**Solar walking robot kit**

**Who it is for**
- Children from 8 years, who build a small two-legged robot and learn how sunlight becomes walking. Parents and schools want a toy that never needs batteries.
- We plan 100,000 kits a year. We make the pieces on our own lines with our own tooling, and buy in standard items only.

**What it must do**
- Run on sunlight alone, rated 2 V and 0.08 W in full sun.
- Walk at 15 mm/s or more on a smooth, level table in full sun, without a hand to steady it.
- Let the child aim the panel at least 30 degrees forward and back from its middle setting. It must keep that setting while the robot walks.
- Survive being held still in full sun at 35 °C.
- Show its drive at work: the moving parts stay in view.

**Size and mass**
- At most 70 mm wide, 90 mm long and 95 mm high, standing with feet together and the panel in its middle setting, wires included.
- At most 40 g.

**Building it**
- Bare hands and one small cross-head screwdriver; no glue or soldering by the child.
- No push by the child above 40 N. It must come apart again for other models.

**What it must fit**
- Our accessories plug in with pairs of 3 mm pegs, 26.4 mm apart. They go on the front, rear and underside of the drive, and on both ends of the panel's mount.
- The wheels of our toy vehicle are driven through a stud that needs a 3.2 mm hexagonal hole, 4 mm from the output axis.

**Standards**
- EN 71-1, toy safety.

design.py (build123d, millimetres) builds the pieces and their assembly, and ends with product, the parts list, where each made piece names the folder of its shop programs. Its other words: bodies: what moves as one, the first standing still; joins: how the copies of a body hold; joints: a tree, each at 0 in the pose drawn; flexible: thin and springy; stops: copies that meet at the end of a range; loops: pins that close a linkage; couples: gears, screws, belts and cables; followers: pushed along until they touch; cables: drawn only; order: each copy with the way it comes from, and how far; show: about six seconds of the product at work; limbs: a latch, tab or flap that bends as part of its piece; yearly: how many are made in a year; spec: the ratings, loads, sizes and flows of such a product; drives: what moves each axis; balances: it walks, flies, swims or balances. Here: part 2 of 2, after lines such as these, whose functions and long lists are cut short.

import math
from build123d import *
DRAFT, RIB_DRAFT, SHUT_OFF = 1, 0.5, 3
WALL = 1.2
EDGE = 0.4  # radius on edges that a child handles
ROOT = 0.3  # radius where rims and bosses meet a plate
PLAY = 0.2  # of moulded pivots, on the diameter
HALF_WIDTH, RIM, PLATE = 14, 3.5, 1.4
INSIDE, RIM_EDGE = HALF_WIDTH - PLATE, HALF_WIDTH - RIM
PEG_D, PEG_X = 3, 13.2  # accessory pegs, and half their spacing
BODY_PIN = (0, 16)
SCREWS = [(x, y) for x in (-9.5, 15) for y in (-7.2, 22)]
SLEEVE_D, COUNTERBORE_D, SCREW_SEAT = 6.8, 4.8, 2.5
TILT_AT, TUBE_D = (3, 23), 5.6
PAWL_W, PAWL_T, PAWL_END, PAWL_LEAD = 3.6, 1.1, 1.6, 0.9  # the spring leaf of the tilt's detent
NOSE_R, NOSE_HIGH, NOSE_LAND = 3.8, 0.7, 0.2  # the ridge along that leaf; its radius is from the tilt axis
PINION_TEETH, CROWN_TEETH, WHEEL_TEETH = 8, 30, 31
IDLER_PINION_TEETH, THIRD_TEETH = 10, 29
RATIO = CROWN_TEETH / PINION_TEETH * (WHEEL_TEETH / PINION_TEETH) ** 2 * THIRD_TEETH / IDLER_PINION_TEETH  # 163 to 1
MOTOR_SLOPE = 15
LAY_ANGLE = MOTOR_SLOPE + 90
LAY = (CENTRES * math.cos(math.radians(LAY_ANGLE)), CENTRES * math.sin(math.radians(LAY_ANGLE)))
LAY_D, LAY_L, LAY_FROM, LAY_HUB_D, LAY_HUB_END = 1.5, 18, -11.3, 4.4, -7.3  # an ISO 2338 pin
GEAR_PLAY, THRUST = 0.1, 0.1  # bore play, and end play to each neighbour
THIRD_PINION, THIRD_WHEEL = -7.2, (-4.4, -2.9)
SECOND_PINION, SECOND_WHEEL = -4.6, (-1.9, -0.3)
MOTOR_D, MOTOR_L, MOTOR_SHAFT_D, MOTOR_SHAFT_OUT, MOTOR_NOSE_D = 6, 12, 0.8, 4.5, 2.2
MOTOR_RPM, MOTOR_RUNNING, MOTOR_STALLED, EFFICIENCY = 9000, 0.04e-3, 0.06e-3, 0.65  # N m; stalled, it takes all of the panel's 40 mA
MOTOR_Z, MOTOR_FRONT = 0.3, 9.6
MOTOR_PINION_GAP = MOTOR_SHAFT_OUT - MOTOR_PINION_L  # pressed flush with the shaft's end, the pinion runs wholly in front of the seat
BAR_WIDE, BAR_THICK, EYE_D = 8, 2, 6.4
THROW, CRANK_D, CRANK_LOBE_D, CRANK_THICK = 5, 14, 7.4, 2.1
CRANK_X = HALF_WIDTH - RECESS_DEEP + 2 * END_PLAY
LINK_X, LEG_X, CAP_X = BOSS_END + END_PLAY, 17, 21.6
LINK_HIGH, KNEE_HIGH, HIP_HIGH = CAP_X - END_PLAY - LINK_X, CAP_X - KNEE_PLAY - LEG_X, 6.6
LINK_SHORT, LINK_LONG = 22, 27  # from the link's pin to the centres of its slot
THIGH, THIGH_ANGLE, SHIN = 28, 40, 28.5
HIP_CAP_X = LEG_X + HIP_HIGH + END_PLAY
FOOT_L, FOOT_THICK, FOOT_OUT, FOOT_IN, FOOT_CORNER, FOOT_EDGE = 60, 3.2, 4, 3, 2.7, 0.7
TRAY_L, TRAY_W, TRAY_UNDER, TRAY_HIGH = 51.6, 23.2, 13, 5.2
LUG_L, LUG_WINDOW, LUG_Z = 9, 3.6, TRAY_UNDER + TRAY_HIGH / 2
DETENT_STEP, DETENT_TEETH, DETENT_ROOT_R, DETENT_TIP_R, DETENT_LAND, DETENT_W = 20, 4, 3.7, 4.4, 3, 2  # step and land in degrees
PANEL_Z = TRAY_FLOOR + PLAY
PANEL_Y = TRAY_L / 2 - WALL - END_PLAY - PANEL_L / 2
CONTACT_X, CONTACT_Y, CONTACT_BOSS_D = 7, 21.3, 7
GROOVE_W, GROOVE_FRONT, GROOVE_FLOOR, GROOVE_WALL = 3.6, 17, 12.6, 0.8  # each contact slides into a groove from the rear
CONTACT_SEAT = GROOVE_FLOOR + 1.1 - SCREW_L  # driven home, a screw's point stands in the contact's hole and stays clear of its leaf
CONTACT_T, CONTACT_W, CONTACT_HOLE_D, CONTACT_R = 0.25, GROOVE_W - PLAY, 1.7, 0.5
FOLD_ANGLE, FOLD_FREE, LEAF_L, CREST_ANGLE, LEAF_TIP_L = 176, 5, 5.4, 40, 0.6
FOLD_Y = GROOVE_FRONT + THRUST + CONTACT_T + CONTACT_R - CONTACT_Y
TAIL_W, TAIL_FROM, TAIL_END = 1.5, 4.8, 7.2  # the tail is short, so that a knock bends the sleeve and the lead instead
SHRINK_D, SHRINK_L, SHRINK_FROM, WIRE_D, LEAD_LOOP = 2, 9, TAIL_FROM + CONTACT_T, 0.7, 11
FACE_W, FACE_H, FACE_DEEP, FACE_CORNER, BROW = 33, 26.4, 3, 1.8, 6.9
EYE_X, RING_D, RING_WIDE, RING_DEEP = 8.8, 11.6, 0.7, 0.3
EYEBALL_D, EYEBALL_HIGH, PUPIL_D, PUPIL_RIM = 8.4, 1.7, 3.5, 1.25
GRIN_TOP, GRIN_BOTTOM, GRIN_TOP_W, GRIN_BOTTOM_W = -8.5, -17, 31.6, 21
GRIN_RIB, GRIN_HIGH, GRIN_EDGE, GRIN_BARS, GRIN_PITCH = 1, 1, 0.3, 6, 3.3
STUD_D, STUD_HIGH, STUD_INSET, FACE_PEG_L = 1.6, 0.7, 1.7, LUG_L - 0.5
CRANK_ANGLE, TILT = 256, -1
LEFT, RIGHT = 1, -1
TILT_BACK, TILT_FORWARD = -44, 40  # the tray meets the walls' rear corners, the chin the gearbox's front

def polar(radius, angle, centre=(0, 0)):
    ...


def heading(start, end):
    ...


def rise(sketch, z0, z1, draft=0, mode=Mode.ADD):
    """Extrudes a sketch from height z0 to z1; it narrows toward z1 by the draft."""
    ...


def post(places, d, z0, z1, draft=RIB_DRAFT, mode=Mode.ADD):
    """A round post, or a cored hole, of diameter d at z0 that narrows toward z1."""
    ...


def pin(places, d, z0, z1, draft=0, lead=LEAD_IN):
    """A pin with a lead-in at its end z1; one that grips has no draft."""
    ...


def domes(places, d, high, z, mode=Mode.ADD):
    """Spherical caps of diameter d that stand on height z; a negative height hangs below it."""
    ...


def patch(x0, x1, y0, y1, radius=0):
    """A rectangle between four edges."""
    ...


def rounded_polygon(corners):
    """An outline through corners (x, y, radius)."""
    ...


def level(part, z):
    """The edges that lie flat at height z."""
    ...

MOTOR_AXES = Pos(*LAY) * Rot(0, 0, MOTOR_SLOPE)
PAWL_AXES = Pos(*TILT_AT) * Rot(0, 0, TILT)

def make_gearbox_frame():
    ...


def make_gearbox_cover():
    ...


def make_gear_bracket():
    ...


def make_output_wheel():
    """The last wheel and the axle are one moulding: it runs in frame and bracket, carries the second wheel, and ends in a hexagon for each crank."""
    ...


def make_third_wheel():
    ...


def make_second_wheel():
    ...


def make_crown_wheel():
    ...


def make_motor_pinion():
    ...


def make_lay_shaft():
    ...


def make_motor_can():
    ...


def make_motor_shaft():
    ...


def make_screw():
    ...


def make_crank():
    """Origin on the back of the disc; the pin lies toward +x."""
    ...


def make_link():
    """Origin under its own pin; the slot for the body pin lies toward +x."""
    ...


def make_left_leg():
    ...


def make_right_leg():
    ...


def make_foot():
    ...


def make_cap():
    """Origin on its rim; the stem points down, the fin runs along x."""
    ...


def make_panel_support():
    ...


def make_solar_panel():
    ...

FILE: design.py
def contact_outline(front):
    """The strip from that place to its tail, to which the lead is soldered: corners with their radii."""
    half = [(CONTACT_W / 2, front, CONTACT_T), (CONTACT_W / 2, TAIL_FROM, EDGE), (TAIL_W / 2, TAIL_FROM, CONTACT_T), (TAIL_W / 2, TAIL_END, CONTACT_T)]
    return half + [(-x, y, radius) for x, y, radius in half[::-1]]


def make_contact():
    """The strip folds back over its base as a leaf, whose rounded crest wipes along the panel's pad."""
    bend = CONTACT_R + CONTACT_T / 2
    with BuildPart() as contact:
        with BuildSketch(Plane.YZ):
            with BuildLine():
                base = Line((TAIL_END, CONTACT_T / 2), (FOLD_Y, CONTACT_T / 2))
                fold = JernArc(base @ 1, base % 1, bend, -FOLD_ANGLE)
                leaf = PolarLine(fold @ 1, LEAF_L, direction=fold % 1)
                crest = JernArc(leaf @ 1, leaf % 1, bend, -CREST_ANGLE)
                PolarLine(crest @ 1, LEAF_TIP_L, direction=crest % 1)
            trace(line_width=CONTACT_T)
        extrude(amount=CONTACT_W / 2, both=True)
        rise(rounded_polygon(contact_outline(2 * FOLD_Y)), 0, CONTACT_W, mode=Mode.INTERSECT)
        post([(0, 0)], CONTACT_HOLE_D, 0, CONTACT_T, 0, Mode.SUBTRACT)
    return contact.part


def make_sleeve():
    """Heat-shrink tube as it lies on a contact's tail and its lead."""
    with BuildPart() as sleeve:
        post([(0, 0)], SHRINK_D, 0, SHRINK_L, 0)
        rise(patch(-TAIL_W / 2, TAIL_W / 2, -CONTACT_T / 2, CONTACT_T / 2), 0, TAIL_END - SHRINK_FROM, mode=Mode.SUBTRACT)
        post([(0, 0)], WIRE_D + THRUST, TAIL_END - SHRINK_FROM, SHRINK_L, 0, Mode.SUBTRACT)
    return sleeve.part


def grin_outline(inset=0):
    with BuildSketch(mode=Mode.PRIVATE) as grin:
        Polygon((-GRIN_BOTTOM_W / 2, GRIN_BOTTOM), (GRIN_BOTTOM_W / 2, GRIN_BOTTOM), (GRIN_TOP_W / 2, GRIN_TOP), (-GRIN_TOP_W / 2, GRIN_TOP), align=None)
        if inset:
            offset(amount=-inset)
        else:
            fillet(grin.vertices(), GRIN_RIB)
    return grin.sketch


def face_outline(inset=0):
    return patch(inset - FACE_W / 2, FACE_W / 2 - inset, BROW - FACE_H + inset, BROW - inset, FACE_CORNER - inset)


def make_faceplate():
    back, eyes = FACE_DEEP - PLATE, [(-EYE_X, 0), (EYE_X, 0)]
    with BuildPart() as face:
        rise(face_outline(), 0, FACE_DEEP, DRAFT)
        fillet(level(face, FACE_DEEP), EDGE)
        rise(face_outline(WALL), 0, back, DRAFT, Mode.SUBTRACT)
        with BuildSketch(Plane.XY.offset(FACE_DEEP)):
            with Locations(*eyes):
                Circle(RING_D / 2)
                Circle(RING_D / 2 - RING_WIDE, mode=Mode.SUBTRACT)
        extrude(amount=-RING_DEEP, mode=Mode.SUBTRACT)
        domes(eyes, EYEBALL_D, EYEBALL_HIGH, FACE_DEEP)
        domes(eyes, EYEBALL_D - 2 * WALL, EYEBALL_HIGH, back, Mode.SUBTRACT)
        post(eyes, PUPIL_D, back, FACE_DEEP + EYEBALL_HIGH, 0, Mode.SUBTRACT)
        post(eyes, EYEBALL_D, FACE_DEEP + PUPIL_RIM, FACE_DEEP + EYEBALL_HIGH, 0, Mode.SUBTRACT)  # a flat rim round each pupil
        with BuildSketch(mode=Mode.PRIVATE) as gaps:
            add(grin_outline(GRIN_RIB))
            with Locations((0, (GRIN_TOP + GRIN_BOTTOM) / 2)):
                with GridLocations(GRIN_PITCH, 0, GRIN_BARS, 1):
                    Rectangle(GRIN_RIB, GRIN_TOP - GRIN_BOTTOM, mode=Mode.SUBTRACT)
        rise(grin_outline(), FACE_DEEP, FACE_DEEP + GRIN_HIGH)
        rise(gaps.sketch, FACE_DEEP, FACE_DEEP + GRIN_HIGH, mode=Mode.SUBTRACT)
        fillet(level(face, FACE_DEEP + GRIN_HIGH), GRIN_EDGE)
        studs = [(side * (FACE_W / 2 - STUD_INSET), y) for side in (-1, 1) for y in (BROW - STUD_INSET, BROW - FACE_H + STUD_INSET)]
        domes(studs, STUD_D, STUD_HIGH, FACE_DEEP)
        pegs = [(-PEG_X, 0), (PEG_X, 0)]
        post(pegs, PEG_D + PLAY, back, 0, DRAFT)
        # each peg runs through all three channels of its lug, and is only parallel where the middle one pinches it
        guide = (LUG_L - LUG_WINDOW) / 2
        post(pegs, PEG_D, -guide, 0, -RIB_DRAFT)
        post(pegs, PEG_D, -guide, -guide - LUG_WINDOW, 0)
        pin(pegs, PEG_D, -guide - LUG_WINDOW, -FACE_PEG_L, RIB_DRAFT)
    return face.part


# ---------------------------------------------------------------- pose
def linkage(crank_angle):
    """One side's four-bar in the gearbox's axes: the knee, the hip, and how far the leg is turned."""
    knee = polar(THROW, crank_angle)
    span = math.dist(knee, BODY_PIN)
    thigh = heading(knee, BODY_PIN) - math.degrees(math.acos((THIGH**2 + span**2 - LINK_LONG**2) / (2 * THIGH * span)))
    return knee, polar(THIGH, thigh, knee), thigh - THIGH_ANGLE


def meshed(angle, teeth, other_teeth, toward):
    """The angle of a gear whose gap takes the tooth of a gear at that angle; toward points from the given gear to it."""
    return toward + 180 + 180 / other_teeth - (angle - toward) * teeth / other_teeth


SIDES = {LEFT: linkage(CRANK_ANGLE), RIGHT: linkage(CRANK_ANGLE + 180)}
LEAN = -SIDES[LEFT][2]
BODY = Pos(0, 0, SHIN + FOOT_THICK - polar(THROW, CRANK_ANGLE + LEAN)[1]) * Rot(LEAN, 0, 0)
GEARBOX = BODY * Plane.YZ.location
TRAY = BODY * Pos(0, *TILT_AT) * Rot(TILT, 0, 0)
THIRD_ANGLE = meshed(CRANK_ANGLE, WHEEL_TEETH, PINION_TEETH, LAY_ANGLE)
SECOND_ANGLE = meshed(THIRD_ANGLE, THIRD_TEETH, IDLER_PINION_TEETH, LAY_ANGLE + 180)
CROWN_ANGLE = meshed(SECOND_ANGLE, WHEEL_TEETH, PINION_TEETH, LAY_ANGLE)
ROTOR_ANGLE = 180 / PINION_TEETH + (CROWN_ANGLE - MOTOR_SLOPE) * CROWN_TEETH / PINION_TEETH
MOTOR = GEARBOX * MOTOR_AXES * Plane((MOTOR_FRONT, 0, MOTOR_Z), x_dir=(0, 0, 1), z_dir=(-1, 0, 0)).location


def outward(side, at, height, angle=0):
    """A place on one side of the gearbox, with the piece's z pointing away from it."""
    return GEARBOX * Pos(*at, side * height) * Rot(0, 0, angle) * Rot(0 if side > 0 else 180, 0, 0)


def leg_place(side):
    knee, _, turn = SIDES[side]
    return GEARBOX * Pos(*knee, side * LEG_X) * Rot(0, 0, turn)


def foot_place(side):
    return leg_place(side) * Plane((0, -SHIN - FOOT_THICK, side * BAR_THICK / 2), x_dir=(0, 0, side), z_dir=(0, 1, 0)).location


def link_place(side):
    hip = SIDES[side][1]
    return outward(side, hip, LINK_X, heading(hip, BODY_PIN))


def cap_places(side):
    """On the body pin, the crank pin and the link's pin."""
    knee, hip, _ = SIDES[side]
    return [outward(side, at, height, -LEAN) for at, height in ((BODY_PIN, CAP_X), (knee, CAP_X), (hip, HIP_CAP_X))]


def contact_place(side):
    return TRAY * Pos(side * CONTACT_X, CONTACT_Y, GROOVE_FLOOR)


if __name__ == "__main__":
    crank, link, foot, cap, screw = make_crank(), make_link(), make_foot(), make_cap(), make_screw()
    contact, sleeve = make_contact(), make_sleeve()
    assembly = Compound(children=[
        GEARBOX * make_gearbox_frame(),  # Gearbox frame-1
        GEARBOX * make_gearbox_cover(),  # Gearbox cover-1
        GEARBOX * make_gear_bracket(),  # Gear bracket-1
        GEARBOX * Pos(*LAY, LAY_FROM) * make_lay_shaft(),  # Lay shaft-1
        GEARBOX * Rot(0, 0, CRANK_ANGLE) * make_output_wheel(),  # Output wheel-1
        GEARBOX * Pos(*LAY) * Rot(0, 0, THIRD_ANGLE) * make_third_wheel(),  # Third wheel-1
        GEARBOX * Rot(0, 0, SECOND_ANGLE) * make_second_wheel(),  # Second wheel-1
        GEARBOX * Pos(*LAY) * Rot(0, 0, CROWN_ANGLE) * make_crown_wheel(),  # Crown wheel-1
        MOTOR * make_motor_can(),  # Motor can-1
        MOTOR * make_motor_shaft(),  # Motor shaft-1
        MOTOR * Pos(0, 0, MOTOR_PINION_GAP) * Rot(0, 0, ROTOR_ANGLE) * make_motor_pinion(),  # Motor pinion-1
        *[GEARBOX * Pos(*at, SCREW_SEAT) * screw for at in SCREWS],  # Screw
        TRAY * make_panel_support(),  # Panel support-1
        TRAY * Pos(0, PANEL_Y, PANEL_Z) * make_solar_panel(),  # Solar panel-1
        *[contact_place(side) * contact for side in SIDES],  # Wire contact
        *[contact_place(side) * Pos(0, SHRINK_FROM, CONTACT_T / 2) * Rot(-90, 0, 0) * sleeve for side in SIDES],  # Shrink sleeve
        *[contact_place(side) * Pos(0, 0, CONTACT_SEAT - GROOVE_FLOOR) * Rot(180, 0, 0) * screw for side in SIDES],  # Screw
        TRAY * Pos(0, -TRAY_L / 2, LUG_Z) * Rot(90, 0, 0) * make_faceplate(),  # Faceplate-1
        outward(LEFT, (0, 0), CRANK_X, CRANK_ANGLE) * crank,  # Crank-1
        outward(RIGHT, (0, 0), CRANK_X, CRANK_ANGLE + 180) * crank,  # Crank-2
        *[link_place(side) * link for side in SIDES],  # Link
        leg_place(LEFT) * make_left_leg(),  # Left leg-1
        leg_place(RIGHT) * make_right_leg(),  # Right leg-1
        *[foot_place(side) * foot for side in SIDES],  # Foot
        *[place * cap for side in SIDES for place in cap_places(side)],  # Cap
    ])


def point(place, *at):
    return [round(v, 4) for v in (place * Pos(*at)).position]


def way(place, *along):
    return [round(v, 6) for v in (place * Pos(*along)).position - place.position]


def moulded(folder, material, finish):
    return {"folder": folder, "material": material, "finish": finish}


def hinge(name, on, at, axis=(1, 0, 0), moves=None, **more):
    return {"name": name, "type": "hinge", "on": on, "moves": moves or name, "at": at, "axis": list(axis), **more}


def lead(side, colour):
    """From the motor's brush cap, in a slack loop behind the gearbox, into the sleeve on a contact."""
    return {"d": WIRE_D, "finish": colour + " plastic", "through": [
        ["gearbox", point(MOTOR, side * MOTOR_D / 8, side * MOTOR_D / 5, EDGE - MOTOR_L), way(MOTOR, 0, 0, -1)],
        ["gearbox", point(MOTOR, side * MOTOR_D / 8, side * MOTOR_D / 5, -MOTOR_L - LEAD_LOOP / 2), way(MOTOR, 0, 0, -1)],
        ["head", point(contact_place(side), 0, SHRINK_FROM + SHRINK_L + LEAD_LOOP, -LEAD_LOOP), way(TRAY, 0, 0, 1)],
        ["head", point(contact_place(side), 0, SHRINK_FROM + SHRINK_L + 1, CONTACT_T / 2), way(TRAY, 0, -1, 0)],
        ["head", point(contact_place(side), 0, TAIL_END, CONTACT_T / 2), way(TRAY, 0, -1, 0)]]}


CREAM, GREY, WHITE, PALE = "#f1eedd plastic", "#7d8385 plastic", "#eeeef0 plastic", "#c9cbd0 plastic"
ACETAL = "acetal (POM)"
MOTOR_NAME = f"coreless DC motor {MOTOR_D} x {MOTOR_L}, shaft {MOTOR_SHAFT_D}, solar winding 2 V 40 mA, {MOTOR_RPM} rpm"
FROM_LEFT, FROM_RIGHT = [1, 0, 0], [-1, 0, 0]
PAWL_BOX = [[TILT_AT[0] - PAWL_W / 2 - EDGE, TILT_AT[1] - NOSE_R - NOSE_HIGH - PAWL_T - PLAY, ROOT - INSIDE], [TILT_AT[0] + PAWL_W / 2 + EDGE, TILT_AT[1] - NOSE_R + EDGE, PAWL_END + EDGE]]

product = {
    "name": "Solar walking robot, a toy biped kit",
    "yearly": 100000,
    "pieces": {
        "Gearbox frame": moulded("gearbox_frame", "ABS", CREAM),
        "Gearbox cover": moulded("gearbox_cover", "ABS", CREAM),
        "Gear bracket": moulded("gear_bracket", "ABS", CREAM),
        "Panel support": moulded("panel_support", "ABS", CREAM),
        "Faceplate": moulded("faceplate", "ABS", CREAM),
        "Motor pinion": moulded("motor_pinion", ACETAL, WHITE),
        "Crown wheel": moulded("crown_wheel", ACETAL, WHITE),
        "Second wheel": moulded("second_wheel", ACETAL, PALE),
        "Third wheel": moulded("third_wheel", ACETAL, WHITE),
        "Output wheel": moulded("output_wheel", ACETAL, PALE),
        "Crank": moulded("crank", "ABS", GREY),
        "Link": moulded("link", "ABS", GREY),
        "Left leg": moulded("left_leg", "ABS", GREY),
        "Right leg": moulded("right_leg", "ABS", GREY),
        "Foot": moulded("foot", "ABS", GREY),
        "Cap": moulded("cap", "ABS", GREY),
        "Wire contact": {"folder": "wire_contact", "material": "phosphor bronze", "finish": "tin", "flexible": True},
        "Lay shaft": {"bought": "ISO2338 1.5x18"},
        "Screw": {"bought": "TAPPING 2x6"},
        "Motor can": {"bought": MOTOR_NAME, "material": "steel, nickel plated", "finish": "nickel", "grams": 1.4},
        "Motor shaft": {"bought": MOTOR_NAME, "material": "stainless steel", "finish": "steel", "grams": 0.07},
        "Solar panel": {"bought": "solar panel 2 V 40 mA, epoxy, two pads on its back", "material": "silicon and epoxy on laminate", "finish": "#1c1f55 plastic", "grams": 4},
        "Shrink sleeve": {"bought": "heat-shrink sleeve 2.4 x 9", "material": "polyolefin rubber", "finish": "black rubber", "grams": 0.02},
    },
    "bodies": {
        "gearbox": ["Gearbox frame-1"],
        "axle": ["Output wheel-1", "Crank-1", "Crank-2", "Cap-2", "Cap-5"],
        "third wheel": ["Third wheel-1"],
        "second wheel": ["Second wheel-1"],
        "crown wheel": ["Crown wheel-1"],
        "rotor": ["Motor shaft-1", "Motor pinion-1"],
        "left leg": ["Left leg-1", "Foot-1"],
        "right leg": ["Right leg-1", "Foot-2"],
        "left link": ["Link-1", "Cap-3"],
        "right link": ["Link-2", "Cap-6"],
        "head": ["Panel support-1", "Solar panel-1", "Wire contact-1", "Wire contact-2", "Shrink sleeve-1", "Shrink sleeve-2", "Screw-5", "Screw-6", "Faceplate-1"],
    },
    "joins": [
        ["Lay shaft-1", "Gearbox frame-1", "press"],
        ["Gear bracket-1", "Gearbox frame-1", "press"],
        ["Motor pinion-1", "Motor shaft-1", "press"],
        ["Crank-1", "Output wheel-1", "press"],
        ["Crank-2", "Output wheel-1", "press"],
        ["Left leg-1", "Foot-1", "press"],
        ["Right leg-1", "Foot-2", "press"],
        ["Faceplate-1", "Panel support-1", "press"],
        ["Solar panel-1", "Panel support-1", "snap"],
        *[[f"Shrink sleeve-{k}", f"Wire contact-{k}", "crimp"] for k in (1, 2)],  # shrunk on by heat, over the soldered lead
        *[[f"Cap-{k}", on, "press"] for k, on in enumerate(("Gearbox cover-1", "Crank-1", "Link-1", "Gearbox frame-1", "Crank-2", "Link-2"), 1)],
    ],
    "joints": [
        hinge("crank", "gearbox", point(GEARBOX, 0, 0, 0), moves="axle"),
        hinge("third wheel", "gearbox", point(GEARBOX, *LAY, THIRD_WHEEL[0])),
        hinge("second wheel", "gearbox", point(GEARBOX, 0, 0, SECOND_WHEEL[0])),
        hinge("crown wheel", "gearbox", point(GEARBOX, *LAY, 0)),
        hinge("rotor", "gearbox", point(MOTOR, 0, 0, 0), way(MOTOR, 0, 0, 1)),
        hinge("left knee", "axle", point(leg_place(LEFT), 0, 0, 0), moves="left leg"),
        hinge("right knee", "axle", point(leg_place(RIGHT), 0, 0, 0), moves="right leg"),
        hinge("left hip", "left leg", point(link_place(LEFT), 0, 0, LINK_HIGH), moves="left link"),
        hinge("right hip", "right leg", point(link_place(RIGHT), 0, 0, LINK_HIGH), moves="right link"),
        hinge("panel tilt", "gearbox", point(TRAY, 0, 0, 0), moves="head", range=[TILT_BACK - TILT, TILT_FORWARD - TILT], holds_by=["Panel support-1", "tilt pawl"]),
    ],
    "limbs": [{"name": "tilt pawl", "of": "Gearbox frame-1", "box": PAWL_BOX, "at": point(GEARBOX * PAWL_AXES, 0, -NOSE_R - NOSE_HIGH - PAWL_T / 2, -INSIDE),
               "axis": way(GEARBOX * PAWL_AXES, 1, 0, 0), "range": [0, 3.5]}],
    "followers": [{"joint": "tilt pawl", "between": ["tilt pawl", "Panel support-1"], "toward": -1}],
    "stops": [
        {"joint": "panel tilt", "at": TILT_BACK - TILT, "between": ["Panel support-1", "Gearbox cover-1"]},
        {"joint": "panel tilt", "at": TILT_FORWARD - TILT, "between": ["Faceplate-1", "Gearbox frame-1"]},
    ],
    "loops": [{"between": [name + " link", "gearbox"], "at": point(GEARBOX, *BODY_PIN, side * (LINK_X + LINK_HIGH / 2)), "axis": [1, 0, 0]} for name, side in (("left", LEFT), ("right", RIGHT))],
    "couples": [
        {"follows": "third wheel", "drive": "crank", "ratio": -WHEEL_TEETH / PINION_TEETH, "between": ["Third wheel-1", "Output wheel-1"]},
        {"follows": "second wheel", "drive": "third wheel", "ratio": -THIRD_TEETH / IDLER_PINION_TEETH, "between": ["Second wheel-1", "Third wheel-1"]},
        {"follows": "crown wheel", "drive": "second wheel", "ratio": -WHEEL_TEETH / PINION_TEETH, "between": ["Crown wheel-1", "Second wheel-1"]},
        {"follows": "rotor", "drive": "crown wheel", "ratio": CROWN_TEETH / PINION_TEETH, "between": ["Motor pinion-1", "Crown wheel-1"]},
    ],
    "drives": [{"joint": "crank", "by": ["Motor can-1", "Motor shaft-1"], "rated": round(MOTOR_RUNNING * RATIO * EFFICIENCY, 4),
                "peak": round(MOTOR_STALLED * RATIO * EFFICIENCY, 4), "speed": round(MOTOR_RPM * 360 / 60 / RATIO)}],
    "balances": True,
    # One rail: the panel, 2 V and 40 mA in full sun. Its plus pad bears on the left contact, whose red lead goes to the motor;
    # the blue lead returns by the right contact to the minus pad. There is no switch, driver or sensor: shade stops it.
    # Each lead is 60 mm long, of which the full forward tilt takes 47. A screw's point pins each contact against a pull.
    "cables": [lead(LEFT, "red"), lead(RIGHT, "blue")],
    "order": [
        {"put": ["Gearbox frame-1"]},
        {"put": ["Lay shaft-1"], "from": FROM_LEFT, "travel": 25},
        {"put": ["Output wheel-1"], "from": FROM_LEFT, "travel": 25},
        {"put": ["Third wheel-1"], "from": FROM_LEFT, "travel": 25},
        {"put": ["Second wheel-1"], "from": FROM_LEFT, "travel": 25},
        {"put": ["Crown wheel-1"], "from": FROM_LEFT, "travel": 25},
        {"put": ["Gear bracket-1"], "from": FROM_LEFT, "travel": 25},
        {"group": "motor", "steps": [{"put": ["Motor can-1", "Motor shaft-1"]}, {"put": ["Motor pinion-1"], "from": way(MOTOR, 0, 0, 1), "travel": 8}]},
        {"put": ["@motor"], "from": way(MOTOR, 0, 0, -1), "travel": 25},
        {"put": ["Panel support-1"], "from": FROM_LEFT, "travel": 35},
        {"put": ["Gearbox cover-1"], "from": FROM_LEFT, "travel": 25},
        {"put": [f"Screw-{k}" for k in (1, 2, 3, 4)], "from": FROM_LEFT, "travel": 25},
        {"put": ["Solar panel-1"], "from": way(TRAY, 0, -1, 0), "travel": 55},
        *[step for k in (1, 2) for step in (
            {"group": f"lead {k}", "steps": [{"put": [f"Wire contact-{k}"]}, {"put": [f"Shrink sleeve-{k}"], "from": way(TRAY, 0, 1, 0), "travel": 8}]},
            {"put": [f"@lead {k}"], "from": way(TRAY, 0, 1, 0), "travel": 12})],
        {"put": ["Screw-5", "Screw-6"], "from": way(TRAY, 0, 0, -1), "travel": 8},
        *[step for k, name, side in ((1, "Left", FROM_LEFT), (2, "Right", FROM_RIGHT)) for step in (
            {"put": [f"Crank-{k}"], "from": side, "travel": 15},
            {"put": [f"Link-{k}"], "from": side, "travel": 15},
            {"group": f"leg {k}", "steps": [{"put": [f"{name} leg-1"]}, {"put": [f"Foot-{k}"], "from": way(leg_place(side[0]), 0, -1, 0), "travel": 8}]},
            {"put": [f"@leg {k}"], "from": side, "travel": 45},
            {"put": [f"Cap-{3 * k - n}" for n in (2, 1, 0)], "from": side, "travel": 10})],
        {"put": ["Faceplate-1"], "from": way(TRAY, 0, -1, 0), "travel": 12},
    ],
    "show": [{"move": {"panel tilt": -2 * DETENT_STEP}, "seconds": 0.8}, {"move": {"panel tilt": 0}, "seconds": 0.8}, {"move": {"crank": 1440}, "seconds": 4.4, "steady": True}],
    "spec": {"size": [60, 60, 80], "grams": 30, "volts": 2, "watts": 0.08},
}
